**Kick-off memo: vertical knee milling machine**

Repair shops, toolrooms and small-batch makers are asking us for a manual vertical knee mill that takes heavy cuts in steel. Many have no electronics service nearby. Their own fitter and electrician must be able to repair it, without software or a specialist.

We plan 400 machines a year. The works cost should stay below €16,000.

**Work**
- Flat clamping surface at least 1,050 x 230 mm, with three 18 mm T-slots at 70 mm pitch for existing vices and fixtures.
- Workpieces up to 500 kg.
- Travels at least 600 mm lengthwise, 220 mm across and 330 mm in height. With the table at its lowest, at least 370 mm between spindle nose and table.
- Weld preparations cut with the spindle tilted, up to at least 40 degrees either way.
- Fine hand feed of the tool along its own axis, at least 60 mm.

**Cutting**
- Existing 7:24 number 50 holders, drawn in by an M24 thread.
- At least 120 cm³ of mild steel a minute.
- At least 800 N m at the spindle at slow speeds, for large face mills.
- Speeds from 35 rpm or less to at least 1,300 rpm, in steps of about 1.25 (within 5%).
- Lengthwise power feed from 30 mm/min or less to at least 1,000 mm/min, and rapid return at 2,000 mm/min or more. Power feed on the other two axes as well.
- Wet cutting. The coolant is collected and reused inside the machine's own footprint.

**Operator**
- Long work is watched from the left as well as the front. Feeds and emergency stop must be in reach from both places.

**Site**
- Supply 380 V, three-phase, 50 Hz, fused at 25 A.
- Dry mass no more than 3,200 kg, for the cranes our customers have.
- Height no more than 2.2 m in any working position, for low workshops.

## Design

**What the cut asks of the drive**

Mild steel takes about 2.5 J/mm³. With 85% of the motor's power reaching the cutter, 5.5 kW removes 5,500 x 0.85 / 2.5 = 1,870 mm³/s, or 112 cm³/min: too little. 7.5 kW gives 153 cm³/min. The next size, 11 kW, draws about 22 A and leaves too little of the 25 A supply for the feed. So the main motor is 7.5 kW, 1,450 rpm, 15.4 A.

It gives 49 N m. For 800 N m it must be geared down 16 times, and at that ratio 1,300 rpm would need a motor speed of 21,000 rpm. The machine therefore needs a gearbox, whatever drives it. An inverter with a few ranges would save wheels, but it has to be set up and replaced by someone who knows it, which the customers lack. I choose a plain motor and a full gearbox.

From 35 to 1,300 rpm is a ratio of 37. In steps of 1.25 that takes 17 steps, so 18 speeds: two groups of three sliding wheels and one group of two.

**Where to put the motor when the head tilts**

A motor on top of the head gives the shortest drive. But the head's cap ends at 1,924 mm and the braked motor is 520 mm long, which makes 2,444 mm against the 2.2 m allowed. The motor goes on the back of the column instead, with the gearbox inside. The last gearbox shaft lies on the swivel axis and drives an upright shaft in the head through 1:1 bevels, so the drive runs at any tilt.

The bevels carry the full spindle torque. At the 1,000 N m I rate them for, the force at their 62 mm mean radius is 16 kN, so they are case-hardened 20MnCr5.

Six M16 T-bolts in a circular slot of 228 mm radius clamp the head. At 50 kN each and a friction of 0.12 they hold 8,200 N m. With the quill down and a cutter 100 mm below the nose, the lever is 462 mm, and 800 N m on a 200 mm cutter pushes there with 8 kN, or 3,700 N m. The bevels add their own 800 N m about the swivel axis, which makes 4,500 N m. At 1,000 N m it is 5,600 N m, and four bolts would hold only 5,500 N m. Four of the six sit in the upper half of the slot, clear of its opening at the bottom.

**Eighteen speeds from one dial**

Three separate levers would be simpler, but the operator would have to look up each combination. Here one dial turns a drilled disc, and one lever presses it against six racks. Each rack meets metal, a small hole or a large one. A rack stroke of 10 mm either way turns a pinion of 15 mm radius by 38 degrees, and a 71 mm arm makes 44 mm of it at the fork, which is two gear planes of 22 mm. As the lever shuts, a switch gives the motor a short, weak pulse, so that the pointed tooth ends find their gaps.

Neighbouring wheels on a sliding cluster stand as little as 2 mm apart, where a hob can't run out. So each cluster is a toothed sleeve with one or two separately hobbed rings shrunk onto flats. Most wheels are nitrided 42CrMo4. The 18/47 pair is wider than its neighbours and case-hardened: the motor can put 49 x 54/26 x 39/16 = 250 N m on the small wheel, which is nearly 7 kN at its 36 mm radius.

**Spindle and quill**

The spindle runs in two taper roller bearings, of 90 and 70 mm bore, inside a 180 mm quill. A handwheel moves the quill 70 mm, at 4 mm a turn. The motor's spring-set brake of 110 N m also holds the spindle while the drawbar is turned.

**Lifting 1.5 tonnes on one screw**

Knee, saddle, table and a 500 kg workpiece come to an estimated 1,490 kg, or 14.6 kN. A ball screw would lift this easily, but it would also run back down and need a brake, and it costs more. A Tr50x6 screw has a slope of 6 / (π x 47) = 0.04, so ordinary thread friction holds the knee. With a friction of 0.1 it needs about 50 N m; at the rapid speed of 130 rpm that is 680 W before the gears, within a 1.5 kW feed motor.

The screw turns in the knee, and its bronze nut stands on a pedestal. A well in the base lets a single screw do the whole 370 mm. Its foot moves from 25 to 395 mm above the floor: 5 mm clear of the well's floor at the bottom, and 5 mm below the nut's end at the top.

**One feed motor for three slides**

Three geared motors with their own controls would shorten the shafts, but they bring back the electronics. One motor drives an 18-step gearbox on the knee's left. A feed clutch and a rapid clutch choose the speed; electromagnetic clutches engage cross and lift, and a jaw clutch engages the table. A sprung claw clutch gives way at about 30 N m.

The table lever and the cross-and-lift lever each have a twin that is reached from the left. Two relays stop the feed if levers ask for opposite directions. The left door carries a second emergency stop.

**Ways that carry the table at its ends**

At full travel the table's middle is 350 mm from the saddle's. The saddle is 840 mm long, so a centred load stays 70 mm inside its end. The table's middle moves from 215 to 470 mm in front of the column, and the spindle stands at 350 mm, near the middle of that range.

The neck hangs over the column's ways, so a knee with a closed dovetail could not be lowered onto them. One side of its dovetail is therefore a separate strip, held by five M12 screws and three 16 mm dowels. Taper gibs of 1:100 take up 0.28 mm of wear in 28 mm of adjustment.

**Castings that are also tank, sump and cabinet**

Welded frames need no patterns, but each would have to be cut, welded, annealed and fitted with bearing walls. At 400 a year, sand-cast iron spreads its patterns well and forms the rooms at once. The base is the coolant tank. The column, with 22 mm walls, holds the electrical bays below and the gear chamber above. Casting asks for draft, and for windows that support the cores: some of the base's become the strainer openings, most of the column's the door and cover openings. The large castings are stress-relieved before milling. The column's and knee's ways are hardened and ground; the saddle's are scraped.

Shafts are turned, and the splined gearbox shafts are induction hardened and ground. Doors, tray and flat covers are laser-cut sheet. Motors, pumps, electromagnetic clutches, bearings, relays and switches are bought.

**Order of assembly**

1. Screw the column to the base; fit gearbox, selector and motor.
2. Build the knee with its drives, hook it onto the ways, and close it with strip and gib.
3. Add the saddle, then the table with its screw and brackets.
4. Preload the spindle in its quill, build the head and mount it.
5. Fit doors, tray, wiring and hoses; fill, run in and square the head.

**Check against the brief**

- Clamping surface: met, 1,195 x 254 mm flat between the coolant channels, with the slots asked for.
- Workpiece 500 kg: the lift is met by calculation; the table's sag at the ends of its travel is to be tested.
- Travels: met, 700, 255 and 370 mm. Nose to table: met, up to 415 mm.
- Tilt: met, 45 degrees each way. Hand feed of the tool: met, 70 mm.
- Holders: met, number 50 taper and M24 drawbar.
- Metal removal: 153 cm³/min calculated, to be tested.
- Torque: the motor gives 960 N m at 75 rpm before losses; to be tested under load.
- Speeds: met, 29 to 1,507 rpm in steps of 1.22 to 1.29.
- Lengthwise feed: met, 24 to 1,190 mm/min, rapid 2,320 mm/min. The other axes have power feed too.
- Coolant: the circuit is closed within the machine; splash is to be tested.
- Controls at front and left: met, with two feed levers and an emergency stop at each.
- Repair without software: met. The control is built from relays and switches; its few electronic units, such as the power supply, timer and safety relay, are standard parts that are swapped whole. The two small switch boards at the feed levers are our own and must be kept as spares.
- Supply: about 20.5 A running, within 25 A; starting is to be tested. The main motor starts directly and briefly draws several times its 15.4 A, so its run-up time must first be worked out against the fuses' curve.
- Mass: not yet certain. The estimate is 2,900 kg dry, lifted by one M30 eye. That leaves 300 kg for the guard, the overload clutch and heavy castings; the sum must be redone with both parts, and the first machine weighed.
- Height: met, 1,926 mm upright and about 2,000 mm with the head tilted and the nozzle raised.
- Works cost: not costed, so the €16,000 isn't shown to be kept. Castings, machining, bought parts and assembly must be priced for 400 a year before release. The single feed motor, trapezoidal screws and cast rooms serve it.

Weak spots. The first two are needs that the design misses, and they must be put right before release; the model that follows has neither remedy. The third stays open too; the last two I accept:
- There is no cutter guard. An adjustable guard on the head must come with every machine, with a switch that stops the spindle and the power feed when it is opened. Its mount, and the switch's cable and place in the stop circuit, have to be worked out; its reach with the head tilted has to be tested.
- At the four slowest speeds the motor can exceed the 1,000 N m rating, and only the operator's choice of cut prevents it. An overload clutch must limit the spindle's torque to 1,000 N m at every speed; its size and the room for it have to be worked out.
- The nozzle must be raised before the knee goes to its top, or the table strikes it. A shorter pipe, or a switch that stops the knee's power feed just below a lowered nozzle, has to be designed.
- The slides are oiled by hand every shift.
- A knee or saddle that trips its limit switch has to be wound back by hand.

design.py (build123d, millimetres) builds the pieces and their assembly, and ends with product, the parts list, where each made piece names the folder of its shop programs. Its other words: bodies: what moves as one, the first standing still; joins: how the copies of a body hold; joints: a tree, each at 0 in the pose drawn; stops: copies that meet at the end of a range; loops: pins that close a linkage; couples: gears, screws, belts and cables; followers: pushed along until they touch; springs: their two ends; order: each copy with the way it comes from, and how far; show: about six seconds of the product at work; stands: false if it is held, hung or bolted down; mounted: what a wall, door or bench holds; slings: cloth or cord fast to two bodies; yearly: how many are made in a year; spec: the ratings, loads, sizes and flows of such a product; drives: what moves each axis; tools: tool points with their payload; harnesses: wires and cables with their ends, holds and runs, cut to length; fills: oil, gas, sand, potting or vacuum in a vessel, not drawn; tolerances: datums, sizes and fits that matter, by piece. Part 1 of 13:

FILE: design.py
"""Vertical knee milling machine, table 320 x 1325, swivel head with quill.

The datum lies on the floor, in the middle of the column's way face. Large castings, their covers and the tray are drawn about
that datum with the slides as posed; shafts, wheels and small pieces are drawn about their own z axis.
"""

import math
from collections import namedtuple
from contextlib import contextmanager
from functools import cache, partial

from build123d import *


X, Y, Z = Vector(1, 0, 0), Vector(0, 1, 0), Vector(0, 0, 1)
SIDES = (-1, 1)


def polar(centre, radius, angle):
    return centre[0] + radius * math.cos(math.radians(angle)), centre[1] + radius * math.sin(math.radians(angle))


def between(a, from_a, b, from_b):
    """The shaft centre at two centre distances, on the left of the line from a to b."""
    span = math.dist(a, b)
    swing = math.acos((from_a**2 + span**2 - from_b**2) / (2 * from_a * span))
    return polar(a, from_a, math.degrees(math.atan2(b[1] - a[1], b[0] - a[0]) + swing))


# ---------------------------------------------------------------- sizes: fits and standard parts
RUN, TIGHT = 0.05, 0.03  # running clearance and press interference, both on the shaft
END_PLAY = 0.2  # of a hand shaft between its collar and its pinned wheel
PIN_PLAY = 0.03  # what turns on a standard dowel is reamed so much over
SEAT = 0.015  # interference of a bearing on its k5 journal, and in its N7 seat
LIGHT_SEAT, SPINDLE_SEAT = 0.01, 0.025  # the same on journals up to 20, and at the spindle's m5 journal and its cups
DRIVEN = 1.001  # a turned bush or cap is driven in with a thousandth of its diameter
SEAT_SUNK = 2  # keeps a bearing and its shoulder within a wall whose face stays as cast
SPLINE_PLAY = 0.12  # on the width, in a nitrided hub
DRAFT, CAST_R, GASKET, COVER_RIM = 1.2, 3, 0.5, 24
PITCH = {4: 0.7, 5: 0.8, 6: 1, 8: 1.25, 10: 1.5, 12: 1.75, 16: 2, 20: 2.5, 24: 3}
CLEARANCE = {4: 4.5, 5: 5.5, 6: 6.6, 8: 9, 10: 11, 12: 13.5, 16: 17.5, 20: 22}
CAP_HEAD = {4: (7, 3), 5: (8.5, 4), 6: (10, 5), 8: (13, 6), 10: (16, 8), 12: (18, 10)}  # head, socket
HEXAGON = {6: (10, 4, 5.2), 10: (16, 6.4, 8.4), 16: (24, 10, 14.8), 20: (30, 12.5, 18)}  # across flats, head, nut
BALL_BEARINGS = {6004: (20, 42, 12), 6014: (70, 110, 20), 6202: (15, 35, 11), 6205: (25, 52, 15), 6306: (30, 72, 19)}
ROLLER_BEARINGS = {"NUP2206": (30, 62, 20), "NU208": (40, 80, 18), "NUP210": (50, 90, 20)}  # NU floats, NUP locates both ways
ROLLER_RATINGS = {"NUP2206": (55, 49), "NU208": (62, 53), "NUP210": (73, 69)}  # kN, dynamic and static
BEARINGS, SEALED_BEARINGS = BALL_BEARINGS | ROLLER_BEARINGS, (6014, 6205)  # all with C3 clearance, which is left over from two tight seats
FLOAT = 0.5  # room behind a bearing whose outer ring slides in an H7 seat
END_SEAL = (42, 7)
TAPER_BEARINGS = {32006: (30, 55, 17, 13), 32014: (70, 110, 25, 19), 32018: (90, 140, 32, 24)}  # and the cup's width
SHAFT_CLIPS = {16: (1, 15.2), 20: (1.2, 19), 25: (1.2, 23.9), 40: (1.75, 37.5), 50: (2, 47), 55: (2, 52)}  # DIN 471: thickness, groove
BORE_CLIPS = {35: (1.5, 37), 52: (2, 55), 62: (2, 65), 72: (2.5, 75), 85: (3, 88.5)}  # DIN 472
SPLINES = {20: (6, 16, 4, 7.6), 25: (6, 21, 5, 10.05), 40: (8, 36, 7, 16.5), 42: (8, 36, 7, 16.5), 50: (8, 46, 9, 21.1), 58: (8, 52, 10, 23.9)}  # ISO 14, centred on the major diameter: splines, minor, width, root flats
KEYS = {16: (5, 5, 3, 2.3), 20: (6, 6, 3.5, 2.8), 24: (8, 7, 4, 3.3), 25: (8, 7, 4, 3.3), 38: (10, 8, 5, 3.3), 40: (12, 8, 5, 3.3), 55: (8, 7, 4, 3.3)}  # DIN 6885 by shaft; the thin sleeve 55 takes a small key
LINERS = {15: (17, 20), 20: (23, 25), 40: (44, 30), 55: (60, 20)}  # ISO 3547 bushes in the loose wheels: outside, length
SMALL_SEAT, LARGE_SEAT, HEAVY_SEAT = 30, 52, 56  # of pressed-on gear rings and clutch armatures
FLATS, COLLARS, RING_GAP = {SMALL_SEAT: 27, LARGE_SEAT: 48, HEAVY_SEAT: 52}, {SMALL_SEAT: 34, LARGE_SEAT: 60, HEAVY_SEAT: 64}, 2
RELIEF, RELIEF_R = 3, 0.8
DOVETAIL = 1 / math.tan(math.radians(55))
GIB_TAPER = 0.01
KNOB_D, LEVER_ROD, CROSS_PIN = 38, 90, 4
LEVER_SINK, LEVER_FOOT = 8, 21  # a lever rod's shank and its thread, in the hub
TICK_CUTTER, TICK_DEPTH, TICK_LENGTHS = 1.2, 0.15, (4, 7)
LOCK_TURN = 90  # the screws that lock knee and table stand so far backed off
SHEET, BEND = 1.9, 2

# ---------------------------------------------------------------- sizes: travels, and where the slides stand
TRAVEL_X, TRAVEL_Y, TRAVEL_Z, QUILL_STROKE, SWIVEL = 700, 255, 370, 70, 45
TABLE_X, TABLE_Y, TABLE_TOP = 8, -315, 1120
SPINDLE_Y, NOSE_Z = -350, 1370
BACK_ROOM = -215 - TABLE_Y  # the table's middle comes to 215 from the column
HEAD_ROOM = NOSE_Z - 45 - TABLE_TOP  # and its top to 45 from the nose
LEAD, QUILL_LEAD = 6, 4

# ---------------------------------------------------------------- sizes: base and tray
BASE_HALF, BASE_FRONT, BASE_TOP = 343, -415, 145
BASE_BACK = 770
DECK_HALF, DECK_FRONT, DECK_BACK, DECK_Z = 283, -380, 35, 115
ANCHORS = [(s * 313, y) for y in (-375, 730) for s in SIDES]
STRAINER_X, STRAINER_Y, STRAINER_W, STRAINER_L = 243, -192, 72, 360
TRAY_FLARE, TRAY_RISE, TRAY_LIP, TRAY_CORNER, TRAY_BACK = 177, 43, 12, 18, 106
PUMP_AT, RETURN_AT = (-225, 680, BASE_TOP), (263, 12, DECK_Z)
LIFT_Y, PEDESTAL_Z, PEDESTAL_TOP = -200, 160, 470
BASE_FLOOR, BASE_ROOF, TANK_R, PUMP_WELL = 20, BASE_TOP - 25, 4, 104
TANK_WINDOWS = [((s * (STRAINER_X - 25), s * (STRAINER_X + 25)), (STRAINER_Y - 150, STRAINER_Y + 150)) for s in SIDES]
CORE_WINDOWS = [((s * 196, s * 246), ys) for s in SIDES for ys in ((150, 290), (370, 500))]  # under the column's foot
COLUMN_DOWELS = [Pos(s * 170, 320 + s * 100, BASE_TOP - 20) for s in SIDES]

# ---------------------------------------------------------------- sizes: column
COLUMN_HALF, COLUMN_FRONT, COLUMN_R = 266, 40, 80
COLUMN_BACK, COLUMN_WALL, SUMP_Z = 600, 22, 1010
CROWN = [(1440, 266, 600, 80), (1495, 256, 600, 80), (1550, 236, 598, 80), (1605, 227, 590, 80), (1660, 222, 574, 80),
         (1715, 214, 546, 80), (1770, 196, 502, 78), (1825, 160, 432, 72), (1880, 92, 310, 60)]  # z, half width, back, corner
WAY_HALF, WAY_BOTTOM, WAY_TOP, WAY_DEPTH, WAY_LAND = 160, 207, 1228, 36, 3
SWIVEL_Z, SWIVEL_Y, FLANGE_R = 1662, -165, 257
NECK_R, NECK_FLANGE, SPIGOT_R, SPIGOT_H, T_SLOT_R = 205, 35, 195, 20, 228
T_BOLT_ANGLES, SWIVEL_STOP_R = (70, 110, 30, 150, 210, 330), 206  # the bolts enter the slot at its bottom, the uppermost first
DOOR_X, DOOR_Y, DOOR_Z, DOOR_DEEP = 322, (110, 530), (230, 950), 40
DOOR_SEAL, DOOR_GAP = (16, 6), 4  # width and thickness of the foam, and what the door's edge leaves of it
DOOR_PAD = ((DOOR_Y[0] - 5, DOOR_Y[1]), (DOOR_Z[0] - 5, DOOR_Z[1] + 5))
INSPECT_X, INSPECT_Y, INSPECT_Z = (276, 303), (100, 480), (1165, 1515)
SELECTOR_X, SELECTOR_Y, SELECTOR_Z, SELECTOR_SILL = (-330, -300), (120, 520), (1231, 1487), 1215
SPEED_DIAL_AT = (SELECTOR_X[0], 310, 1355)
SPEED_LEVER_AT, SPEED_LEVER_ANGLE, SPEED_LEVER_SWING, SPEED_STOP_R = (-283, 175, 1162), 228, 40, 12.5
STOP_X, STOP_SEAT = 176, 26
WAY_POCKET_HALF, WAY_POCKETS = 112, ((230, 288), (322, 490), (510, 670), (690, 858), (892, 983))
WAY_SECTION = [(76, 8), (76, 0), (WAY_HALF, 0), (WAY_HALF, WAY_LAND), (WAY_HALF - DOVETAIL * (WAY_DEPTH + 1 - WAY_LAND), WAY_DEPTH + 1)]

# ---------------------------------------------------------------- sizes: spindle gearbox
SHAFT_4 = SWIVEL_Z - 4 * (19 + 71) / 2
SHAFT_3 = SHAFT_4 - 4 * (18 + 47) / 2
SHAFT_2 = SHAFT_3 - 4 * (22 + 33) / 2
SHAFT_1 = SHAFT_2 - 3 * (26 + 54) / 2
FRONT_WALL, MID_WALL, INPUT_LUG, REAR_WALL = COLUMN_FRONT + COLUMN_WALL, (204, 230), (415, 453), (575, 615)
MAIN_FACE, MAIN_STEP, MAIN_MIDDLE = 20, 22, 445  # the two triples: tooth width, pitch of the gear planes, plane 0
HEAVY_FACES, HEAVY_LAND = (22, 24), 0.5  # the 18/47 pair carries 6.7 kN: it is wider, more bluntly pointed and case-hardened
HEAVY_EXTRA = HEAVY_FACES[1] - MAIN_FACE
RANGE_FACE, RANGE_STEP, RANGE_FIRST = 30, 32, 84  # the double
MAIN_NECK = 14  # the clusters' necks for the forks
MAIN_BEARING, MAIN_SPLINE, NECK_SEAL, INPUT_SEAL = 6306, 40, (58, 80, 8), (45, 80, 10)
OUTPUT_SPLINE, NECK_ROLLER, MIDDLE_ROLLER = 50, "NUP210", "NU208"  # shaft 5 and the upright shaft; behind the bevel and the coupling; in the middle of shaft 4
HEAVY_SPLINE = 42  # the rear part of shaft 4, so that its cluster passes over the middle bearing's seat
INPUT_SHOULDER = 10  # before the input shaft's locating bearing
PINION_HUB, PINION_KEY = (60, 16), 32  # the first pinion's hub: across, long
MAIN_JOURNAL, _, MAIN_RACE = BALL_BEARINGS[MAIN_BEARING]
FLOATING_SEAT = MAIN_RACE + 2 * FLOAT  # shafts 1 and 5 are located by their roller bearings alone
MID_SHOULDERS = {SHAFT_1: MID_WALL[1], SHAFT_2: MID_WALL[1] - SEAT_SUNK, SHAFT_3: MID_WALL[1] - SEAT_SUNK}
MAIN_ROD_X, MAIN_ROD_D, PORT_Y = -150, 20, COLUMN_BACK - 2  # fork rods; spot faces in the rear wall
MAIN_RODS = ((MAIN_ROD_X, SHAFT_2), (MAIN_ROD_X, SHAFT_4))
MAIN_ROD_Y = (FRONT_WALL - 12, PORT_Y - 10.5)
OIL_PIPE_Y, OIL_CATCH_R, OIL_CATCH = -110, 173, 8  # the pipe in the neck; the groove that takes its jet at every angle of the head
OIL_RAIL, OIL_RAIL_D, OIL_RAIL_BORE, OIL_RAIL_Y, OIL_PORT_Y = (135, 1565), 19.05, 10.25, (SWIVEL_Y + SPIGOT_H + 3, 594), MID_WALL[0] - 32

# ---------------------------------------------------------------- sizes: speed selector
SPEEDS, SPEED_SET = 18, 11  # places of the dial, slowest first, and the one at which it stands
SHIFTS = ([(-1, 1, 0)[k % 3] for k in range(SPEEDS)], [(0, -1, 1)[k // 3 % 3] for k in range(SPEEDS)], [(-1, 1)[k // 9] for k in range(SPEEDS)])  # of each fork, at each place
FORK_THROWS = (2 * MAIN_STEP, 2 * MAIN_STEP, RANGE_STEP)  # to each side of the middle
DISC_X, DISC_R, DISC_THICK, DISC_GROOVE, DISC_HUB = -244, 92, 6, 28, 37  # groove and hub from the disc's face
RACK_D, RACK_L, RACK_STEP, RACK_TIP, RACK_NECK = 14, 48, 10, 4, 6.5
SELECTOR_MODULE, SELECTOR_TEETH, SELECTOR_FACE = 1.5, 20, 76
PINION_X, PINION_OFFSETS, PINION_WAYS = -207, (0, 56, -56), (-1, 1, 1)  # along y from the dial; the arm lies below or above
RACK_LEVELS = ((-18, 24), (32, 24), (-8, 20))  # above the dial's axis, front and rear rack of each pinion
RACK_BLOCK_X, RACK_BLOCK_HALF, RACK_BLOCK_HIGH, RACK_FLANGE = (DISC_X + 4, -182), 90, 63, 14
POST_D, POST_FOOT, POST_OFFSETS = 18, -314, [(s * 104, dz) for s in SIDES for dz in (-8, 50)]
BAR, SQUARE = 9.53, 11  # thickness of the flat levers and links; their driving squares
SPEED_ROCKER_Y, SPEED_ROCKER_Z = 430, SPEED_DIAL_AT[2] - 33
DIAL_BOSS, DIAL_DETENT_R, DIAL_PIN = 20, 70, 21

# ---------------------------------------------------------------- sizes: head
HEAD_FLANGE_Y, HEAD_BOTTOM, HEAD_TOP, CAP_TOP = -220, 1402, 1840, 1924
PAD_HALF, PAD_Y, BADGE_Z = 46, -510, 1760
QUILL_D, QUILL_TUBE, QUILL_Z = 180, 101.6, (1400, 1700)
QUILL_SCREW_Y, QUILL_WHEEL_Z, QUILL_NUT_Z = -482, 1538, 1661
QUILL_BOSS_X = 108
QUILL_JOURNAL, DRAWBAR_FLOAT, QUILL_CLAMP_SWING = 20, 0.5, 30
DRAWBAR_THREAD = (85, 140)  # M24 from the gauge line: it goes 42 into an ISO 297 number 50 holder
CLAMP_X, CLAMP_Y, CLAMP_Z, COTTER_D = -107, -480, 1488, 46
PIPE_X, PIPE_Y, PIPE_CLAMP_Z, COCK_Z, NOZZLE_LIFT = -217, -246, 1627, 1468, 105
NOSE_D, GAUGE_D, TAPER_L, SPINDLE_BORE, DRIVE_KEY, DRIVE_SLOT = 128.57, 69.85, 101.8, 29, 25.4, 12.5  # ISO 297 nose, 7:24 number 50
UPRIGHT_Y, HEAD_GEAR_Z, HEAD_FACE = SPINDLE_Y + 4 * 40, 1782, 36
UPRIGHT_BEARINGS, SLEEVE_BEARINGS, SPINDLE_BEARINGS = (1558, 1806), (1738, 1842), (1436, 1600)

# ---------------------------------------------------------------- sizes: knee
KNEE_HALF, KNEE_FRONT, KNEE_WAY_HALF, KNEE_WAY_Z = 172, -770, 198, (877, 903)
GUIDE_HALF, GUIDE_TOP = 82, 927
KNEE_BOTTOM, KNEE_TOP, KNEE_REAR, CHEEK_HALF = 390, 925, -60, 215
KNEE_WALL, KNEE_INSIDE, KNEE_FLOOR, KNEE_RIB = 20, -745, (680, 700), (-312, -280)
TABLE_SHAFT = (0, 865)
LIFT_SHAFT = polar(TABLE_SHAFT, 2.5 * (33 + 41) / 2, 225)
CROSS_SCREW = polar(TABLE_SHAFT, 2.5 * (33 + 50) / 2, -22)
LIFT_PINION = (0, LIFT_SHAFT[1] - math.sqrt((2.5 * (25 + 30) / 2) ** 2 - LIFT_SHAFT[0] ** 2))
TRANSFER = polar(LIFT_SHAFT, 2.5 * (18 + 41) / 2, 245)
KNEE_GEAR_Y, AXIS_CLUTCH_Y, TRANSFER_Y = -668, -738, (-656, -422)
LIFT_HUB, LIFT_KEY = (38, 14), 32  # of the two lifting gears
LIFT_PINION_BOSS = (-366, KNEE_RIB[1])  # stands out from the rib, with a bush at each end
CAP_Y, KNEE_DIAL_Y, KNEE_WHEEL_Y = KNEE_FRONT - 12, KNEE_FRONT - 13, -862
FEED_LEVER_AT, FEED_LEVER_OFFSET, FEED_LEVER_SWING = (-196, -715, 786), 24, 10
REAR_LEVER = Pos(-14, 585, 0)  # from the front lever to its twin on the feed box
LEVER_BOX_X, LEVER_BOX_Y, GATE_X = -252, (-765, -665), -279
FEED_DIAL_AT = (-253, -700, 630)
SWITCH_AT = (LIFT_SHAFT[0], -846, 723)
JUNCTION_X, JUNCTION_Y, JUNCTION_Z = (198, 244), (-650, -490), (545, 805)

# ---------------------------------------------------------------- sizes: feed gearbox
FEED_MOTOR, FEED_MOTOR_Y = (0, 570), -452
FEED_1 = polar(FEED_MOTOR, 24 + 72, 170)
FEED_4 = between(FEED_1, 72 + 24, TRANSFER, 26 + 52)
FEED_3 = polar(FEED_4, 18 + 72, 225)
FEED_2 = between(FEED_1, 24 + 40, FEED_3, 20 + 62)
FEED_NECK = 11
FEED_FACE, FEED_STEP, FEED_MIDDLE, FEED_RANGE_FIRST, FEED_INPUT_Y, FEED_OUTPUT_Y = 12, 14, -298, -152, -407, -346
CASE_LUG, CASE_FRONT, CASE_REAR, CASE_WINDOW = (-434, -416), (-399, -381), (-90, -72), (492, 752)
CASE_JOINT, PUMP_RIB, KNEE_RAIL, KNEE_RAIL_Y = -KNEE_HALF - GASKET, (-386, -372), (-62, 866), (KNEE_INSIDE - 10, -8)
SAFETY_D, SAFETY_HUB, SAFETY_SPOOL_L, SAFETY_CLAW, SAFETY_FLANK = 50, 12, 30, 2.5, 40  # with the spring's 630 N, the oiled claws ride apart at about 30 N m

# ---------------------------------------------------------------- sizes: feed selector
FEED_SHIFTS = ([(1, -1, 0)[k % 3] for k in range(SPEEDS)], [(0, 1, -1)[k // 3 % 3] for k in range(SPEEDS)], [(-1, 0)[k // 9] for k in range(SPEEDS)])
FEED_RODS = [(FEED_DIAL_AT[0] + x, FEED_DIAL_AT[2] + z) for x, z in ((-34, -34), (-24, 22), (14, 50))]
FEED_PAIRS = ((45, -45), (225, 135), (300, 30))  # the way from each rod to its counter rack, and that of their pinion's axis
FEED_THROW, FEED_RACK_D, FEED_MODULE, FEED_TEETH = 2 * FEED_STEP, 10, 1, 18
FEED_NECK_Y, FEED_PINION_Y, FEED_BLOCK_Y, FEED_DISC_Y, FEED_ROD_END = -456, -500, -546, -566, -52
FEED_NECK_R, FEED_BLOCK_R, FEED_DISC_R, FEED_DISC_HUB, FEED_PULL = 69, 62, 58, 26, 2 * FEED_THROW + 2

# ---------------------------------------------------------------- sizes: saddle and table
TABLE_L, TABLE_W, TABLE_H, SLOT_PITCH = 1325, 320, 80, 70
TABLE_UNDER, RAIL_HALF, RAIL_H = TABLE_TOP - TABLE_H, 125, 35
TABLE_ENDS = (TABLE_X - TABLE_L / 2, TABLE_X + TABLE_L / 2)
BRACKET_FACES = (TABLE_ENDS[0] - 24, TABLE_ENDS[1])  # the bosses' inner faces
TABLE_FRONT, DOG_SLOT_Z, DOG_SPAN, DOG_ENTRY = TABLE_Y - TABLE_W / 2, 1073, 238, 569
SCREW_Z, LEFT_BOSS_X, RIGHT_BOSS_X, TABLE_WHEEL_X = 1003, -764, 742, -852
SADDLE_HALF, SADDLE_FRONT, SADDLE_TOP, LEG_HALF, WING_Z = 420, -615, 1033, 277, 914
SADDLE_BACK = KNEE_REAR - BACK_ROOM
TROUGH_HALF, TROUGH_Z, TUNNEL_Z = 60, 946, 933
GUTTER_Y, GUTTER_L, GUTTER_W, GUTTER_Z = TABLE_Y + 73, 826, 17, 978  # under the table's drains; it keeps the coolant out of the drive
HAND_X, HAND_Z, SADDLE_WHEEL_Y = 399, 982, -712
LAY_Y = TABLE_Y - math.sqrt((18 + 54) ** 2 - (SCREW_Z - HAND_Z) ** 2)
SPOOL_X, SPOOL_STROKE, HAND_GEAR_X, TABLE_NUT_X, CROSS_NUT_Y = -92, 6, 95, 190, -203
SLEEVE_BLOCKS, LAY_BLOCKS, ROCKER_Y = (-119, 70), (133, HAND_X - 50), -480
TABLE_LEVER_AT, TABLE_LEVER_SWING = (0, -530, 1074), 25
SIDE_LEVER_AT, SIDE_LEVER_L = (-322, -430, 875), 262
LINK_Z, LINK_THICK, CRANK_R = 975, 4.76, 25
SADDLE_CLAMP_Y, SADDLE_CLAMP_Z, SADDLE_CLAMP_X, SADDLE_CLAMP_LEAN = -370, 892, 436, 24
TABLE_CLAMP_X, TABLE_CLAMP_Z = 148, 1018
TABLE_CLAMP_ROD = 125
BUTTON_X, BUTTON_PITCH, BUTTON_Z = 199, 35, 971
OIL_GLASS_AT, HAND_PUMP_AT = (-308, SADDLE_FRONT, 980), (-SADDLE_HALF, -482, 963)


# ---------------------------------------------------------------- features
CUT = Mode.SUBTRACT
STANDING = (Align.CENTER, Align.CENTER, Align.MIN)
PLANES = {"x": (Plane.YZ, X), "y": (Plane.XZ, Y), "z": (Plane.XY, Z)}
DATUM = Location()


def at(point, way=Z, across=None):
    """A place whose z axis points along way, and whose x axis lies toward across."""
    way = Vector(way).normalized()
    across = Vector(across) if across is not None else Y if abs(way.X) > 0.9 else X
    return Location(Plane(Vector(point), x_dir=across - way * across.dot(way), z_dir=way))


def on_y(centre, y=0, way=Y):
    """A place on a shaft that runs along y through (x, z)."""
    return at((centre[0], y, centre[1]), way)


def axis_of(place):
    return place.z_axis.direction


def spot(place, x=0, y=0, z=0):
    return (place * Pos(x, y, z)).position


def outline(points, plane=Plane.XY):
    """A polygon; a third number rounds that corner."""
    clockwise = sum(a[0] * b[1] - a[1] * b[0] for a, b in zip(points, [*points[1:], points[0]])) < 0
    with BuildSketch(plane, mode=Mode.PRIVATE) as sketch:
        Polygon(*[p[:2] for p in points[::-1 if clockwise else 1]], align=None)
        for u, v, *radius in points:
            if radius and radius[0]:
                fillet(sketch.vertices().sort_by_distance((u, v, 0))[0], radius[0])
    return sketch.sketch


def both_sides(points):
    """The right half of an outline, followed by its mirror image."""
    return [*points, *[(-p[0], *p[1:]) for p in reversed(points)]]


def prism(axis, points, start, end, mode=Mode.ADD, draft=0):
    """An outline in (y, z), (x, z) or (x, y), extruded along x, y or z; with draft it narrows toward its end."""
    plane, way = PLANES[axis]
    face, toward = outline(points, plane).face().moved(Location(way * start)), way * math.copysign(1, end - start)
    return extrude(face if face.normal_at().dot(toward) > 0 else -face, abs(end - start), taper=draft, mode=mode)


def block(xs, ys, zs, radius=0, axis="z", mode=Mode.ADD, draft=0):
    """A box between limits (one number: that much to each side), with its edges along axis rounded."""
    spans = {name: span if isinstance(span, tuple) else (-span, span) for name, span in zip("xyz", (xs, ys, zs))}
    along = spans.pop(axis)
    (u0, u1), (v0, v1) = spans.values()
    return prism(axis, [(u0, v0, radius), (u1, v0, radius), (u1, v1, radius), (u0, v1, radius)], *along, mode, draft)


def cutter_corners(part, radius, *points):
    """Rounds the inside corners nearest to these points, as the end mill leaves them."""
    fillet([part.edges().filter_by(GeomType.LINE).sort_by_distance(point)[0] for point in points], radius)


def blend(casting, radius, where=lambda point: True):
    """A cast fillet where the last feature meets the body."""
    fillet([edge for edge in casting.edges(Select.NEW) if where(edge @ 0.5)], radius)


def cushion(body, radius):
    """An upright prism with the edges of both its ends rounded."""
    return domed(domed(body, Z, radius), -Z, radius)


def domed(body, way, radius):
    """A prism with the edge of its end rounded."""
    return body.solid().fillet(radius, body.faces().sort_by(Axis((0, 0, 0), way))[-1].edges())


def rod(d, start, end, *places, mode=Mode.ADD):
    """A cylinder between two heights on the z axis of each place."""
    with Locations(*[place * Pos(0, 0, min(start, end)) for place in places or [DATUM]]):
        Cylinder(d / 2, abs(end - start), align=STANDING, mode=mode)


HOLE_TABLES = []


@contextmanager
def hole_table():
    """The holes and slots that are drawn inside leave the casting in one cut."""
    HOLE_TABLES.append([])
    yield
    add(HOLE_TABLES.pop(), mode=CUT)


def cut_holes(shapes):
    if HOLE_TABLES:
        HOLE_TABLES[-1] += shapes
    else:
        add(shapes, mode=CUT)


def bore(d, start, end, *places):
    cut_holes([Solid.make_cylinder(d / 2, abs(end - start)).moved(place * Pos(0, 0, min(start, end))) for place in places or [DATUM]])


def boss(d, start, end, *places, mode=Mode.ADD):
    """A cast cylinder that narrows toward its end."""
    for place in places or [DATUM]:
        turned([(0, start), (d / 2, start), (d / 2 - abs(end - start) * math.tan(math.radians(DRAFT)), end), (0, end)], place, mode)


def revolved(points):
    """An outline in (radius, z), revolved about z."""
    return Solid.revolve(outline(points, Plane.XZ).face(), 360, Axis.Z)


def turned(points, place=DATUM, mode=Mode.ADD):
    add(revolved(points).moved(place), mode=mode)


def drill(start, *steps):
    """The shape of a hole of (diameter, end) steps."""
    points = [(0, start)]
    for d, end in steps:
        if end != points[-1][1]:
            points += [(d / 2, points[-1][1]), (d / 2, end)]
    return revolved([*points, (0, points[-1][1])])


def stepped(start, *steps, edge=0.8):
    """A shaft of (diameter, end) steps, chamfered at both ends."""
    points, z = [], start
    for d, end in steps:
        points += [(d / 2, z), (d / 2, end)]
        z = end
    first, last = points[0][0], points[-1][0]
    turned([(0, start), (first - edge, start), (first, start + edge), *points[1:-1], (last, z - edge), (last - edge, z), (0, z)])


def relief(d, shoulder, side, pitch=None):
    """The groove in which an outside thread runs out before its shoulder."""
    pitch = pitch or PITCH[d]
    root, end = d / 2 - 0.7 * pitch, shoulder + side * 2 * pitch
    turned([(root, shoulder), (d / 2, shoulder), (d / 2, end), (root, end)], mode=CUT)


def cut_flats(count, across, start, end, place=DATUM):
    flat = Solid.make_box(20, 60, abs(end - start)).moved(Pos(across / 2, -30, min(start, end)))
    add([flat.moved(place * Rot(0, 0, 360 * k / count)) for k in range(count)], mode=CUT)


def hexagon(flats, start, end, mode=Mode.ADD):
    prism("z", [polar((0, 0), flats / math.sqrt(3), 60 * k) for k in range(6)], start, end, mode)


def slot(length, width, place, depth, mode=CUT):
    """A round-ended slot along the place's x axis."""
    with BuildSketch(Plane(place), mode=Mode.PRIVATE) as sketch:
        SlotOverall(length, width)
    (cut_holes if mode == CUT else add)(extrude(sketch.sketch, depth, mode=Mode.PRIVATE).solids())


def arc_slot(radius, width, first, last, start, end, place=DATUM):
    with BuildSketch(Plane(place).offset(start), mode=Mode.PRIVATE) as sketch:
        SlotArc(Edge.make_three_point_arc(*[polar((0, 0), radius, a) for a in (first, (first + last) / 2, last)]), width)
    extrude(sketch.sketch, end - start, dir=axis_of(place), mode=CUT)


def spline_section(d, under=0):
    """A hub's splined bore, or with under the splines of its shaft."""
    count, minor, width, root = SPLINES[d]
    with BuildSketch(mode=Mode.PRIVATE) as sketch:
        with PolarLocations(0, count // 2, 0, 180):
            Rectangle(2 * d, width - under)
        Circle(d / 2 + (4 if under else 0), mode=Mode.INTERSECT)
        if under:
            RegularPolygon(root, count, major_radius=False, rotation=22.5 if count == 8 else 0)
        else:
            Circle(minor / 2)
    return sketch.sketch


def splines(d, start, end):
    """Grooves that leave straight-sided splines on a shaft."""
    grooves = Face(Wire.make_circle(d / 2 + 3)).cut(spline_section(d, SPLINE_PLAY))
    extrude([face.moved(Pos(0, 0, start)) for face in grooves.faces()], end - start, dir=Z, mode=CUT)


def splined_bore(d, start, end):
    extrude(spline_section(d).moved(Pos(0, 0, start)), end - start, dir=Z, mode=CUT)


def key_seat(d, middle, length):
    width, _, depth, _ = KEYS[d]
    slot(length, width, at((d / 2 - depth, 0, middle), X, Z), depth + 1)


def keyed_bore(d, start, end, play=0):
    width, _, _, depth = KEYS[d]
    bore(d, start, end)
    block((0, d / 2 + depth), (width + play) / 2, (start, end), mode=CUT)


def flatted(d, start, end, mode=Mode.ADD):
    """A seat with two flats, or the bore that is pressed onto it."""
    over = TIGHT if mode == Mode.ADD else 0
    with BuildSketch(Plane.XY.offset(min(start, end)), mode=Mode.PRIVATE) as sketch:
        Circle((d + over) / 2)
        Rectangle(FLATS[d], 2 * d, mode=Mode.INTERSECT)
    extrude(sketch.sketch, abs(end - start), mode=mode)
    if mode == Mode.ADD:  # lead-in
        turned([(d / 2 - 0.8, end), (d / 2 + 1, end), (d / 2 + 1, end - math.copysign(1.8, end - start))], mode=CUT)


def clip_grooves(d, *faces):
    """Circlip grooves in a shaft; each is (height of the face that is held, side on which the clip lies)."""
    thick, root = SHAFT_CLIPS[d]
    wide = thick + 0.1
    groove = revolved([(root / 2, 0), (d / 2 + 1, 0), (d / 2 + 1, wide), (root / 2, wide)])
    add([groove.moved(Pos(0, 0, min(z, z + side * wide))) for z, side in faces], mode=CUT)


def way_relief(axis, corner, start, end):
    """The groove in an inside corner that a grinding wheel runs out into."""
    (u, v), half = corner, RELIEF / 2
    prism(axis, [(u + a * half, v + b * half, RELIEF_R) for a, b in ((-1, -1), (1, -1), (1, 1), (-1, 1))], start, end, CUT)


def journal_for(d):
    """The ground seat for a bearing of this bore."""
    return d + (LIGHT_SEAT if d <= 20 else SEAT if d < 90 else SPINDLE_SEAT)


def bearing_seat(code, place, mouth, behind=0, clip=True, tight=SEAT):
    """A bearing's seat: a shoulder at the place, open for mouth along its axis, with a circlip groove behind the bearing."""
    _, outside, width = BEARINGS[code]
    groove = [(outside - tight, width), (BORE_CLIPS[outside][1], width + BORE_CLIPS[outside][0] + 0.1)] if clip else []
    cut_holes([drill(-behind, (outside - (6 if outside < 50 else 10), 0), *groove, (outside - tight, mouth)).moved(place)])


def ticks(radius, start, count):
    """Engraved divisions round a dial; every fifth is longer."""
    marks = [Solid.make_cylinder(TICK_CUTTER / 2, TICK_LENGTHS[k % 5 == 0]).moved(Rot(0, 0, 360 * k / count) * Pos(radius + TICK_CUTTER / 2 - TICK_DEPTH, 0, start)) for k in range(count)]
    add(marks, mode=CUT)


def folded(line, thick=SHEET, radius=BEND):
    """The section of a bent sheet that lies on the left of a line of points."""
    points = [Vector(*p) for p in line]
    ways = [(b - a).normalized() for a, b in zip(points, points[1:])]
    near, far = [], []
    for point, before, after in zip(points, [ways[0], *ways], [*ways, ways[-1]]):
        shifted = point + Z.cross(before + after) * (thick / (1 + before.dot(after)))
        turn = before.cross(after).Z
        radii = (0, 0) if abs(turn) < 1e-9 else (radius + thick, radius) if turn > 0 else (radius, radius + thick)
        near.append((point.X, point.Y, radii[0]))
        far.append((shifted.X, shifted.Y, radii[1]))
    return near + far[::-1]


def thread(male, d, start, end, place=DATUM, pitch=None, **more):
    return {"male": male, "d": d, "pitch": pitch or PITCH[d], "from": list(spot(place, z=start)), "to": list(spot(place, z=end)), **more}


# ---------------------------------------------------------------- screwed joints
Screws = namedtuple("Screws", "standard d length grip sunk places")


def screws(d, length, grip, way, points, sunk=0, standard="ISO4762"):
    """Screws at points of a joint face: heads toward way, grip thick under the head, counterbored by sunk."""
    return Screws(standard, d, length, grip, sunk, [at(point, way) for point in points])


def clear(*patterns):
    shapes = []
    for s in patterns:
        counterbore = [(CAP_HEAD[s.d][0] + 1.5, s.grip + s.sunk)] if s.sunk else []
        hole, radius = drill(0, (CLEARANCE[s.d], s.grip), *counterbore), CLEARANCE[s.d] / 2
        if s.standard == "ISO10642":
            hole = revolved([(0, 0), (radius, 0), (radius, s.grip - 1.12 * s.d + radius), (1.12 * s.d, s.grip), (0, s.grip)])
        shapes += [hole.moved(place) for place in s.places]
    cut_holes(shapes)


def tap(*patterns):
    shapes = []
    for s in patterns:
        depth = math.ceil(s.length - s.grip + 1.5 * PITCH[s.d])
        shapes += [drill(0, (s.d, -depth), (round(s.d - PITCH[s.d], 1), -depth - 2 * PITCH[s.d])).moved(place) for place in s.places]
    cut_holes(shapes)


Port = namedtuple("Port", "d pitch depth place seat")  # a tapped hole below its place, and the spot face round it


def ports(*tapped, run_out=False):
    cut_holes([drill(-p.depth - 2 * p.pitch * run_out, (p.d - p.pitch, -p.depth), (p.d, 0), *([(p.seat, 12)] if p.seat else [])).moved(p.place) for p in tapped])


def oiler_hole(place, depth):
    """The seat of a ball oiler, and the oil way under it."""
    cut_holes([drill(-depth, (4, -7), (8, 0)).moved(place)])


def port_threads(*tapped):
    return [thread(False, p.d, -p.depth, 0, p.place, p.pitch) for p in tapped]


# ---------------------------------------------------------------- gears
TOOTH_LAND = 0.15  # in modules, of a pointed tooth end
Gear = namedtuple("Gear", "module teeth width place turn pointed land", defaults=[(), TOOTH_LAND])
Bevel = namedtuple("Bevel", "module teeth mate width front back hub")  # front and back faces from the apex
PRESSURE_ANGLE, BACKLASH = math.radians(20), 0.06  # backlash in modules, off each wheel


def mesh_turn(place, teeth, mate_place, mate_teeth, mate_turn=0):
    """Degrees by which a wheel's teeth are turned so that they enter its mate's gaps."""
    own, mate = Plane(place), Plane(mate_place)
    parallel = abs(own.z_dir.dot(mate.z_dir)) > 0.5
    to_mate, to_own = (mate.origin - own.origin, own.origin - mate.origin) if parallel else (mate.z_dir, own.z_dir)
    bearing = lambda plane, way: math.degrees(math.atan2(way.dot(plane.y_dir), way.dot(plane.x_dir)))
    sense = math.copysign(1, own.z_dir.cross(to_mate).dot(mate.z_dir.cross(to_own)))
    pitches = 0.5 + sense * (bearing(mate, to_own) - mate_turn) * mate_teeth / 360
    return (bearing(own, to_mate) - pitches * 360 / teeth) % (360 / teeth)


def gear(module, teeth, width, place, mate=None):
    return Gear(module, teeth, width, place, mesh_turn(place, teeth, mate.place, mate.teeth, mate.turn) if mate else 0)


def flank(module, teeth, addendum=1):
    """(radius, half angle of the tooth) at the root, and at the foot, middle and tip of the involute."""
    pitch = module * teeth / 2
    base = pitch * math.cos(PRESSURE_ANGLE)
    involute = lambda angle: math.tan(angle) - angle
    half = lambda r: math.degrees((math.pi / 2 - BACKLASH) / teeth + involute(PRESSURE_ANGLE) - involute(math.acos(base / r)))
    foot, tip = max(base, pitch - 0.95 * module), pitch + addendum * module
    return [(pitch - 1.25 * module, half(foot) + 14 / teeth), *[(r, half(r)) for r in (foot, (foot + tip) / 2, tip)]]


def spur_teeth(g):
    """A toothed disc, centred on z = 0."""
    side, step, edges = flank(g.module, g.teeth), 360 / g.teeth, []
    for k in range(g.teeth):
        rising, falling = ([polar((0, 0), r, g.turn + k * step + s * half) for r, half in side] for s in SIDES)
        following = polar((0, 0), side[0][0], g.turn + (k + 1) * step - side[0][1])
        edges += [Edge.make_line(*rising[:2]), Edge.make_three_point_arc(*rising[1:]), Edge.make_line(rising[3], falling[3]),
                  Edge.make_three_point_arc(*falling[:0:-1]), Edge.make_line(falling[1], falling[0]), Edge.make_line(falling[0], following)]
    extrude(Face(Wire(edges)).moved(Pos(0, 0, -g.width / 2)), g.width, dir=Z)


def pointing(g):
    """Where the 90 degree notch in the end of a tooth gap begins."""
    radius = g.module * (g.teeth / 2 - 1)
    return radius, radius * math.sin(math.pi / g.teeth) - g.land * g.module / 2


def point_teeth(g):
    """A notch along each gap leaves the teeth with pointed ends, which find their way into mesh."""
    if not g.pointed:
        return
    radius, depth = pointing(g)
    vee = outline([(0, -depth), (depth + 0.1, 0.1), (-depth - 0.1, 0.1)], Plane.YZ).face()
    half = outline([(0, -depth), (depth + 0.1, 0.1), (0, 0.1)], Plane.YZ).face()
    notch = Solid.extrude(vee, X * 2.5 * g.module) + Solid.revolve(half, 180, Axis.Z)
    add([notch.moved(Rot(0, 0, g.turn + (k + 0.5) * 360 / g.teeth) * at((radius, 0, s * g.width / 2), s * Z)) for s in g.pointed for k in range(g.teeth)], mode=CUT)


def bevel_teeth(b):
    """A straight bevel wheel with its hub; the apex lies at the origin, the wheel above it."""
    cone = math.atan2(b.teeth, b.mate)
    slant = b.module * b.teeth / 2 / math.sin(cone)
    inner = 1 - b.width / slant
    on_cone = lambda height, share=1: (share * (slant * math.sin(cone) + height * math.cos(cone)), share * (slant * math.cos(cone) - height * math.sin(cone)))
    heel, toe = on_cone(-2.2 * b.module), on_cone(-1.6 * b.module, inner)
    turned([(0, b.front), (toe[0] - 1, b.front), toe, on_cone(b.module, inner), on_cone(b.module), heel, (b.hub / 2, heel[1]), (b.hub / 2, b.back), (0, b.back)])
    virtual = b.teeth / math.cos(cone)
    wall = [polar((-b.module * virtual / 2, 0), r, 180 / virtual - half) for r, half in flank(b.module, virtual, 1.15)]
    sections = []
    for share in (inner - 0.08, 1.06):
        left, right = ([(on_cone(h, share)[0], s * share * w, on_cone(h, share)[1]) for h, w in wall] for s in SIDES)
        crest = (on_cone(2 * b.module, share)[0], 0, on_cone(2 * b.module, share)[1])
        sections.append(Wire([Edge.make_line(*left[:2]), Edge.make_three_point_arc(*left[1:]), Edge.make_line(left[3], crest), Edge.make_line(crest, right[3]),
                              Edge.make_three_point_arc(*right[:0:-1]), Edge.make_line(right[1], right[0]), Edge.make_line(right[0], left[0])]))
    gap = Solid.make_loft(sections, ruled=True)
    add([gap.moved(Rot(0, 0, (k + 0.5) * 360 / b.teeth)) for k in range(b.teeth)], mode=CUT)


def splined_gear(g, d):
    with BuildPart() as wheel:
        spur_teeth(g)
        splined_bore(d, -g.width, g.width)
        point_teeth(g)
    return wheel.part


def keyed_gear(g, d, hub, length):
    """The hub at its front makes room for a long key."""
    with BuildPart() as wheel:
        spur_teeth(g)
        rod(hub, -g.width / 2 - length, 0)
        keyed_bore(d, -g.width - length, g.width)
        point_teeth(g)
    return wheel.part


def ring_gear(g, seat, collar=0):
    """It is warmed to 150 C, dropped over its sleeve until its collar meets the wheel before or it is flush with the end, and shrinks on."""
    with BuildPart() as wheel:
        spur_teeth(g)
        if collar:
            rod(COLLARS[seat], 0, collar + math.copysign(g.width / 2, collar))
        flatted(seat, -g.width - abs(collar), g.width + abs(collar), CUT)
        point_teeth(g)
    return wheel.part


def sleeve_gear(g, seat, end, d, splined=True):
    """A wheel whose sleeve carries further rings or a clutch armature."""
    with BuildPart() as wheel:
        spur_teeth(g)
        flatted(seat, 0, end)
        (splined_bore if splined else bore)(d, min(end, -g.width), max(end, g.width))
        point_teeth(g)
    return wheel.part


def pinned_gear(g, d, hub, end):
    with BuildPart() as wheel:
        spur_teeth(g)
        rod(hub, 0, end)
        bore(d, min(end, -g.width), max(end, g.width))
        bore(CROSS_PIN, -hub, hub, at((0, 0, end - math.copysign(6, end)), X))
    return wheel.part


# ---------------------------------------------------------------- taper gibs
GIB_SPARE, GIB_NOTCH, GIB_COLLAR, GIB_SCREW_OFFSET = 0.5, (2.75, 9), 22, 8
GIB_SINK, GIB_TRAVEL, GIB_SCREW_L = 25, 28, 38  # the screw's collar follows the gib down a counterbore, and takes up 0.28 of play
GIB_TAPPED = GIB_SCREW_L + GIB_TRAVEL + 2
Gib = namedtuple("Gib", "place length height lean thick rise", defaults=[0])  # the thick end lies at z = 0, the sliding face through x = 0, the screw by rise off the middle


def gib_wedge(g, start, end, spare=0):
    """The gib's body between two heights; with spare, the room for it."""
    half = g.height / 2 + spare
    corners = lambda z: [(u + g.lean * v, v, z) for u, v in ((-spare, -half), (g.thick + GIB_TAPER * z, -half), (g.thick + GIB_TAPER * z, half), (-spare, half))]
    return Solid.make_loft([Wire.make_polygon(corners(z)) for z in (start, end)], ruled=True)


def gib_screw_place(g):
    return Pos(g.thick + GIB_SCREW_OFFSET * math.hypot(1, g.lean), g.rise, 0)


def gib_thread(g):
    return thread(False, 8, -GIB_TAPPED, -GIB_SINK, g.place * gib_screw_place(g))


def gib_room(g):
    add(gib_wedge(g, -g.length - 1, 1, GIB_SPARE).moved(g.place), mode=CUT)
    add(drill(-GIB_TAPPED, (8, -GIB_SINK), (GIB_COLLAR + 1, 0)).moved(g.place * gib_screw_place(g)), mode=CUT)


def taper_gib(g):
    with BuildPart() as gib:
        add(gib_wedge(g, GIB_TRAVEL + 2 - g.length, 14))
        notch = block(GIB_COLLAR / 2 + 0.5, 40, GIB_NOTCH, mode=Mode.PRIVATE)  # for the adjusting screw's collar
        add(notch.moved(gib_screw_place(g) * Rot(0, math.degrees(math.atan(GIB_TAPER)), -math.degrees(math.atan(g.lean)))), mode=CUT)
    return gib.part


# ---------------------------------------------------------------- the list of pieces
PIECES, SHAPES = {}, {}
IRON, STEEL, ALLOY, CASE_STEEL, BRONZE, PLATE = "cast iron", "steel C45", "alloy steel 42CrMo4", "case-hardening steel 20MnCr5", "bronze CuSn12", "steel DC01"
GREEN, BLACK, BRIGHT, BLACKENED = "#5f9c4c paint", "#23262b paint", "ground steel", "blackened steel"


def listed(name, build, **entry):
    PIECES.setdefault(name, entry)
    SHAPES.setdefault(name, cache(build))
    return name


def name_of(build):
    return build.__name__.removeprefix("make_").replace("_", " ").capitalize()


def made(material, finish, **entry):
    def register(build):
        listed(name_of(build), build, folder=build.__name__.removeprefix("make_"), material=material, finish=finish, **entry)
        return build
    return register


def bought(what, material, finish, **entry):
    def register(build):
        listed(name_of(build), build, bought=what, material=material, finish=finish, **entry)
        return build
    return register


# ---------------------------------------------------------------- places of shafts
SWIVEL_AXIS = on_y((0, SWIVEL_Z))
SPINDLE_AXIS = at((0, SPINDLE_Y, 0), Z, Y)
TABLE_KEYWAY = Vector(0, -5, 1)
SCREW_AXIS = at((0, TABLE_Y, SCREW_Z), X, TABLE_KEYWAY)
LIFT_AXIS = at((0, LIFT_Y, 0))
CLAMP_AXIS = at((CLAMP_X, CLAMP_Y, CLAMP_Z), -Y)
ZERO_PIN_AXIS = on_y((T_SLOT_R, SWIVEL_Z))
SWIVEL_STOP_AT = on_y((0, SWIVEL_Z - SWIVEL_STOP_R), SWIVEL_Y - 8)
SPEED_LEVER_AXIS = Pos(SPEED_LEVER_AT) * Rot(0, 0, SPEED_LEVER_ANGLE)
TABLE_LEVER_AXIS = at((*TABLE_LEVER_AT[:2], 0), Z, Y)
LINK = Vector(SIDE_LEVER_AT[:2]) - Vector(TABLE_LEVER_AT[:2])
FRONT_CRANK_AXIS, SIDE_LEVER_AXIS = (at((*pivot[:2], 0), Z, LINK.cross(Z)) for pivot in (TABLE_LEVER_AT, SIDE_LEVER_AT))
CRANK_PINS = [axis * Pos(CRANK_R, 0, LINK_Z + RUN) for axis in (FRONT_CRANK_AXIS, SIDE_LEVER_AXIS)]
CRANK_CROSS_PIN = Rot(0, 0, 25) * at((0, 0, LINK_Z + 17), -X)  # it is driven in past the crank pin
SADDLE_CLAMP_AXES = [at((0, SADDLE_CLAMP_Y, SADDLE_CLAMP_Z), s * X, -Z) for s in SIDES]
KNEE_STOPS = [at((STOP_X, COLUMN_FRONT + STOP_SEAT, z), -Y) for z in (KNEE_BOTTOM + HEAD_ROOM - TRAVEL_Z - 8, KNEE_TOP + HEAD_ROOM + 8)]
TABLE_STOPS = [at((face - TABLE_X - s * (TRAVEL_X / 2 + 8), TABLE_Y, TROUGH_Z - 22)) for s, face in zip(SIDES, BRACKET_FACES)]


def main_plane(shaft, k, forward=0):
    return on_y((0, shaft), MAIN_MIDDLE - k * MAIN_STEP - forward)


def range_plane(shaft, k):
    return on_y((0, shaft), RANGE_FIRST + k * RANGE_STEP)


def feed_plane(shaft, k):
    return on_y(shaft, FEED_MIDDLE + k * FEED_STEP)


def feed_range_plane(shaft, k):
    return on_y(shaft, FEED_RANGE_FIRST + k * FEED_STEP)


# Spindle: 1450 rpm x 26/54 x (16/39, 19/36, 22/33) x (18/47, 28/37, 39/26) x (19/71, 82/38) = 29 to 1507 rpm
# Full power is used from 66 rpm up; the slower speeds are rated at 1000 N m. Shafts and bearings bear the 2200 N m of the motor in the lowest.
# Feed: 1420 rpm x 24/72 x (18/46, 21/43, 24/40) x (20/62, 32/50, 46/36) x (18/72, 60/30), or rapid 24/72 x 72/24,
# then 26/52 x 18/41
GEARS = {}

for name, module, teeth, width, place, mate in [
    ("Main pinion 26", 3, 26, MAIN_FACE, main_plane(SHAFT_1, 7.5), None),
    ("Main gear 54", 3, 54, MAIN_FACE, main_plane(SHAFT_2, 7.5), "Main pinion 26"),
    ("Main cluster 16", 4, 16, MAIN_FACE, main_plane(SHAFT_2, 1), None),
    ("Main ring 22", 4, 22, MAIN_FACE, main_plane(SHAFT_2, 0), None),
    ("Main ring 19", 4, 19, MAIN_FACE, main_plane(SHAFT_2, -3), None),
    ("Main gear 36", 4, 36, MAIN_FACE, main_plane(SHAFT_3, -5), "Main ring 19"),
    ("Main gear 33", 4, 33, MAIN_FACE, main_plane(SHAFT_3, 0), "Main ring 22"),
    ("Main gear 39", 4, 39, MAIN_FACE, main_plane(SHAFT_3, 3), "Main cluster 16"),
    ("Main gear 18", 4, 18, HEAVY_FACES[0], main_plane(SHAFT_3, 6, HEAVY_EXTRA / 2), None),
    ("Main gear 28", 4, 28, MAIN_FACE, main_plane(SHAFT_3, 9, HEAVY_EXTRA), None),
    ("Main cluster 26", 4, 26, MAIN_FACE, main_plane(SHAFT_4, 5), "Main gear 39"),
    ("Main ring 47", 4, 47, HEAVY_FACES[1], main_plane(SHAFT_4, 6, HEAVY_EXTRA / 2), "Main gear 18"),
    ("Main ring 37", 4, 37, MAIN_FACE, main_plane(SHAFT_4, 7, HEAVY_EXTRA), "Main gear 28"),
    ("Main cluster 19", 4, 19, RANGE_FACE, range_plane(SHAFT_4, 2), None),
    ("Main ring 82", 3, 82, RANGE_FACE, range_plane(SHAFT_4, 3), None),
    ("Main gear 71", 4, 71, RANGE_FACE, range_plane(SWIVEL_Z, 0), "Main cluster 19"),
    ("Main gear 38", 3, 38, RANGE_FACE, range_plane(SWIVEL_Z, 3), "Main ring 82"),
    ("Feed pinion 24", 2, 24, FEED_FACE, on_y(FEED_MOTOR, FEED_INPUT_Y), None),
    ("Feed gear 72", 2, 72, FEED_FACE, on_y(FEED_1, FEED_INPUT_Y), "Feed pinion 24"),
    ("Rapid gear 24", 2, 24, FEED_FACE, on_y(FEED_4, FEED_INPUT_Y), "Feed gear 72"),
    ("Feed cluster 18", 2, 18, FEED_FACE, feed_plane(FEED_1, 1), None),
    ("Feed ring 24", 2, 24, FEED_FACE, feed_plane(FEED_1, 0), None),
    ("Feed ring 21", 2, 21, FEED_FACE, feed_plane(FEED_1, -3), None),
    ("Feed gear 43", 2, 43, FEED_FACE, feed_plane(FEED_2, -5), "Feed ring 21"),
    ("Feed gear 40", 2, 40, FEED_FACE, feed_plane(FEED_2, 0), "Feed ring 24"),
    ("Feed gear 46", 2, 46, FEED_FACE, feed_plane(FEED_2, 3), "Feed cluster 18"),
    ("Feed gear 20", 2, 20, FEED_FACE, feed_plane(FEED_2, 6), None),
    ("Feed gear 32", 2, 32, FEED_FACE, feed_plane(FEED_2, 9), None),
    ("Feed cluster 36", 2, 36, FEED_FACE, feed_plane(FEED_3, 5), "Feed gear 46"),
    ("Feed ring 62", 2, 62, FEED_FACE, feed_plane(FEED_3, 6), "Feed gear 20"),
    ("Feed ring 50", 2, 50, FEED_FACE, feed_plane(FEED_3, 7), "Feed gear 32"),
    ("Feed range cluster 18", 2, 18, FEED_FACE, feed_range_plane(FEED_3, 2), None),
    ("Feed ring 60", 2, 60, FEED_FACE, feed_range_plane(FEED_3, 3), None),
    ("Feed ring 72", 2, 72, FEED_FACE, feed_range_plane(FEED_4, 0), "Feed range cluster 18"),
    ("Feed sleeve 30", 2, 30, FEED_FACE, feed_range_plane(FEED_4, 3), "Feed ring 60"),
    ("Feed output 26", 2, 26, 20, on_y(FEED_4, FEED_OUTPUT_Y), None),
    ("Transfer gear 52", 2, 52, 16, on_y(TRANSFER, FEED_OUTPUT_Y), "Feed output 26"),
    ("Transfer shaft", 2.5, 18, 20, on_y(TRANSFER, KNEE_GEAR_Y), None),
    ("Lift clutch gear 41", 2.5, 41, 20, on_y(LIFT_SHAFT, KNEE_GEAR_Y), "Transfer shaft"),
    ("Table feed gear 33", 2.5, 33, 20, on_y(TABLE_SHAFT, KNEE_GEAR_Y), "Lift clutch gear 41"),
    ("Cross clutch gear 50", 2.5, 50, 20, on_y(CROSS_SCREW, KNEE_GEAR_Y), "Table feed gear 33"),
    ("Lift gear 30", 2.5, 30, 20, on_y(LIFT_PINION, LIFT_PINION_BOSS[0] - 10.1), None),
    ("Lift gear 25", 2.5, 25, 20, on_y(LIFT_SHAFT, LIFT_PINION_BOSS[0] - 12), "Lift gear 30"),
]:
    GEARS[name] = gear(module, teeth, width, place, GEARS.get(mate))

# The tooth ends that meet as a cluster slides in are pointed: at the front, at the back or at both.
# Feed sleeve 30 stays square against its pointed mate, as its long sleeve keeps the cutter out
for ends, names in {
    (-1,): ("Main cluster 16", "Main gear 36", "Main ring 37", "Main cluster 19", "Main gear 38", "Feed ring 21", "Feed cluster 36", "Feed gear 32", "Feed range cluster 18"),
    (1,): ("Main ring 19", "Main cluster 26", "Main gear 28", "Main gear 71", "Main ring 82", "Feed cluster 18", "Feed gear 43", "Feed ring 50", "Feed ring 72", "Feed ring 60"),
    SIDES: ("Main ring 22", "Main gear 33", "Main gear 39", "Main ring 47", "Main gear 18", "Feed ring 24", "Feed gear 40", "Feed gear 46", "Feed ring 62", "Feed gear 20"),
}.items():
    GEARS |= {name: GEARS[name]._replace(pointed=ends) for name in names}
GEARS |= {name: GEARS[name]._replace(land=HEAVY_LAND) for name in ("Main gear 18", "Main ring 47")}

HEAD_BEVEL = Bevel(5, 29, 29, 30, 58, 102, 62)
SMALL_MITRE, MITRE_PIN = Bevel(2, 18, 18, 7, 16, 32, 28), 26
KNEE_MITRE = Bevel(3, 20, 20, 12, 26, 45, 46)
TABLE_MITRE = Bevel(3, 32, 32, 15, 41, 62, 84)
LIFT_BEVEL_PINION, LIFT_BEVEL_WHEEL = Bevel(3, 20, 40, 20, 44, 79, 42), Bevel(3, 40, 20, 20, 30, 58, 64)

DRIVING_BEVEL_AT = at((0, UPRIGHT_Y, SWIVEL_Z), Y)
UPRIGHT_AXIS = Pos(0, UPRIGHT_Y, 0) * Rot(0, 0, mesh_turn(DATUM, 29, DRIVING_BEVEL_AT, 29))
QUILL_SCREW_AXIS = at((0, QUILL_SCREW_Y, QUILL_WHEEL_Z), -Z)
QUILL_WHEEL_AXIS = at((0, QUILL_SCREW_Y, QUILL_WHEEL_Z), X)
QUILL_WHEEL_AXIS *= Rot(0, 0, mesh_turn(QUILL_WHEEL_AXIS, 18, QUILL_SCREW_AXIS, 18))
LIFT_PINION_AT = at((0, LIFT_Y, LIFT_PINION[1]), -Y)
LIFT_WHEEL_AT = at((0, LIFT_Y, LIFT_PINION[1]), -Z)
LIFT_WHEEL_AT *= Rot(0, 0, mesh_turn(LIFT_WHEEL_AT, 40, LIFT_PINION_AT, 20))
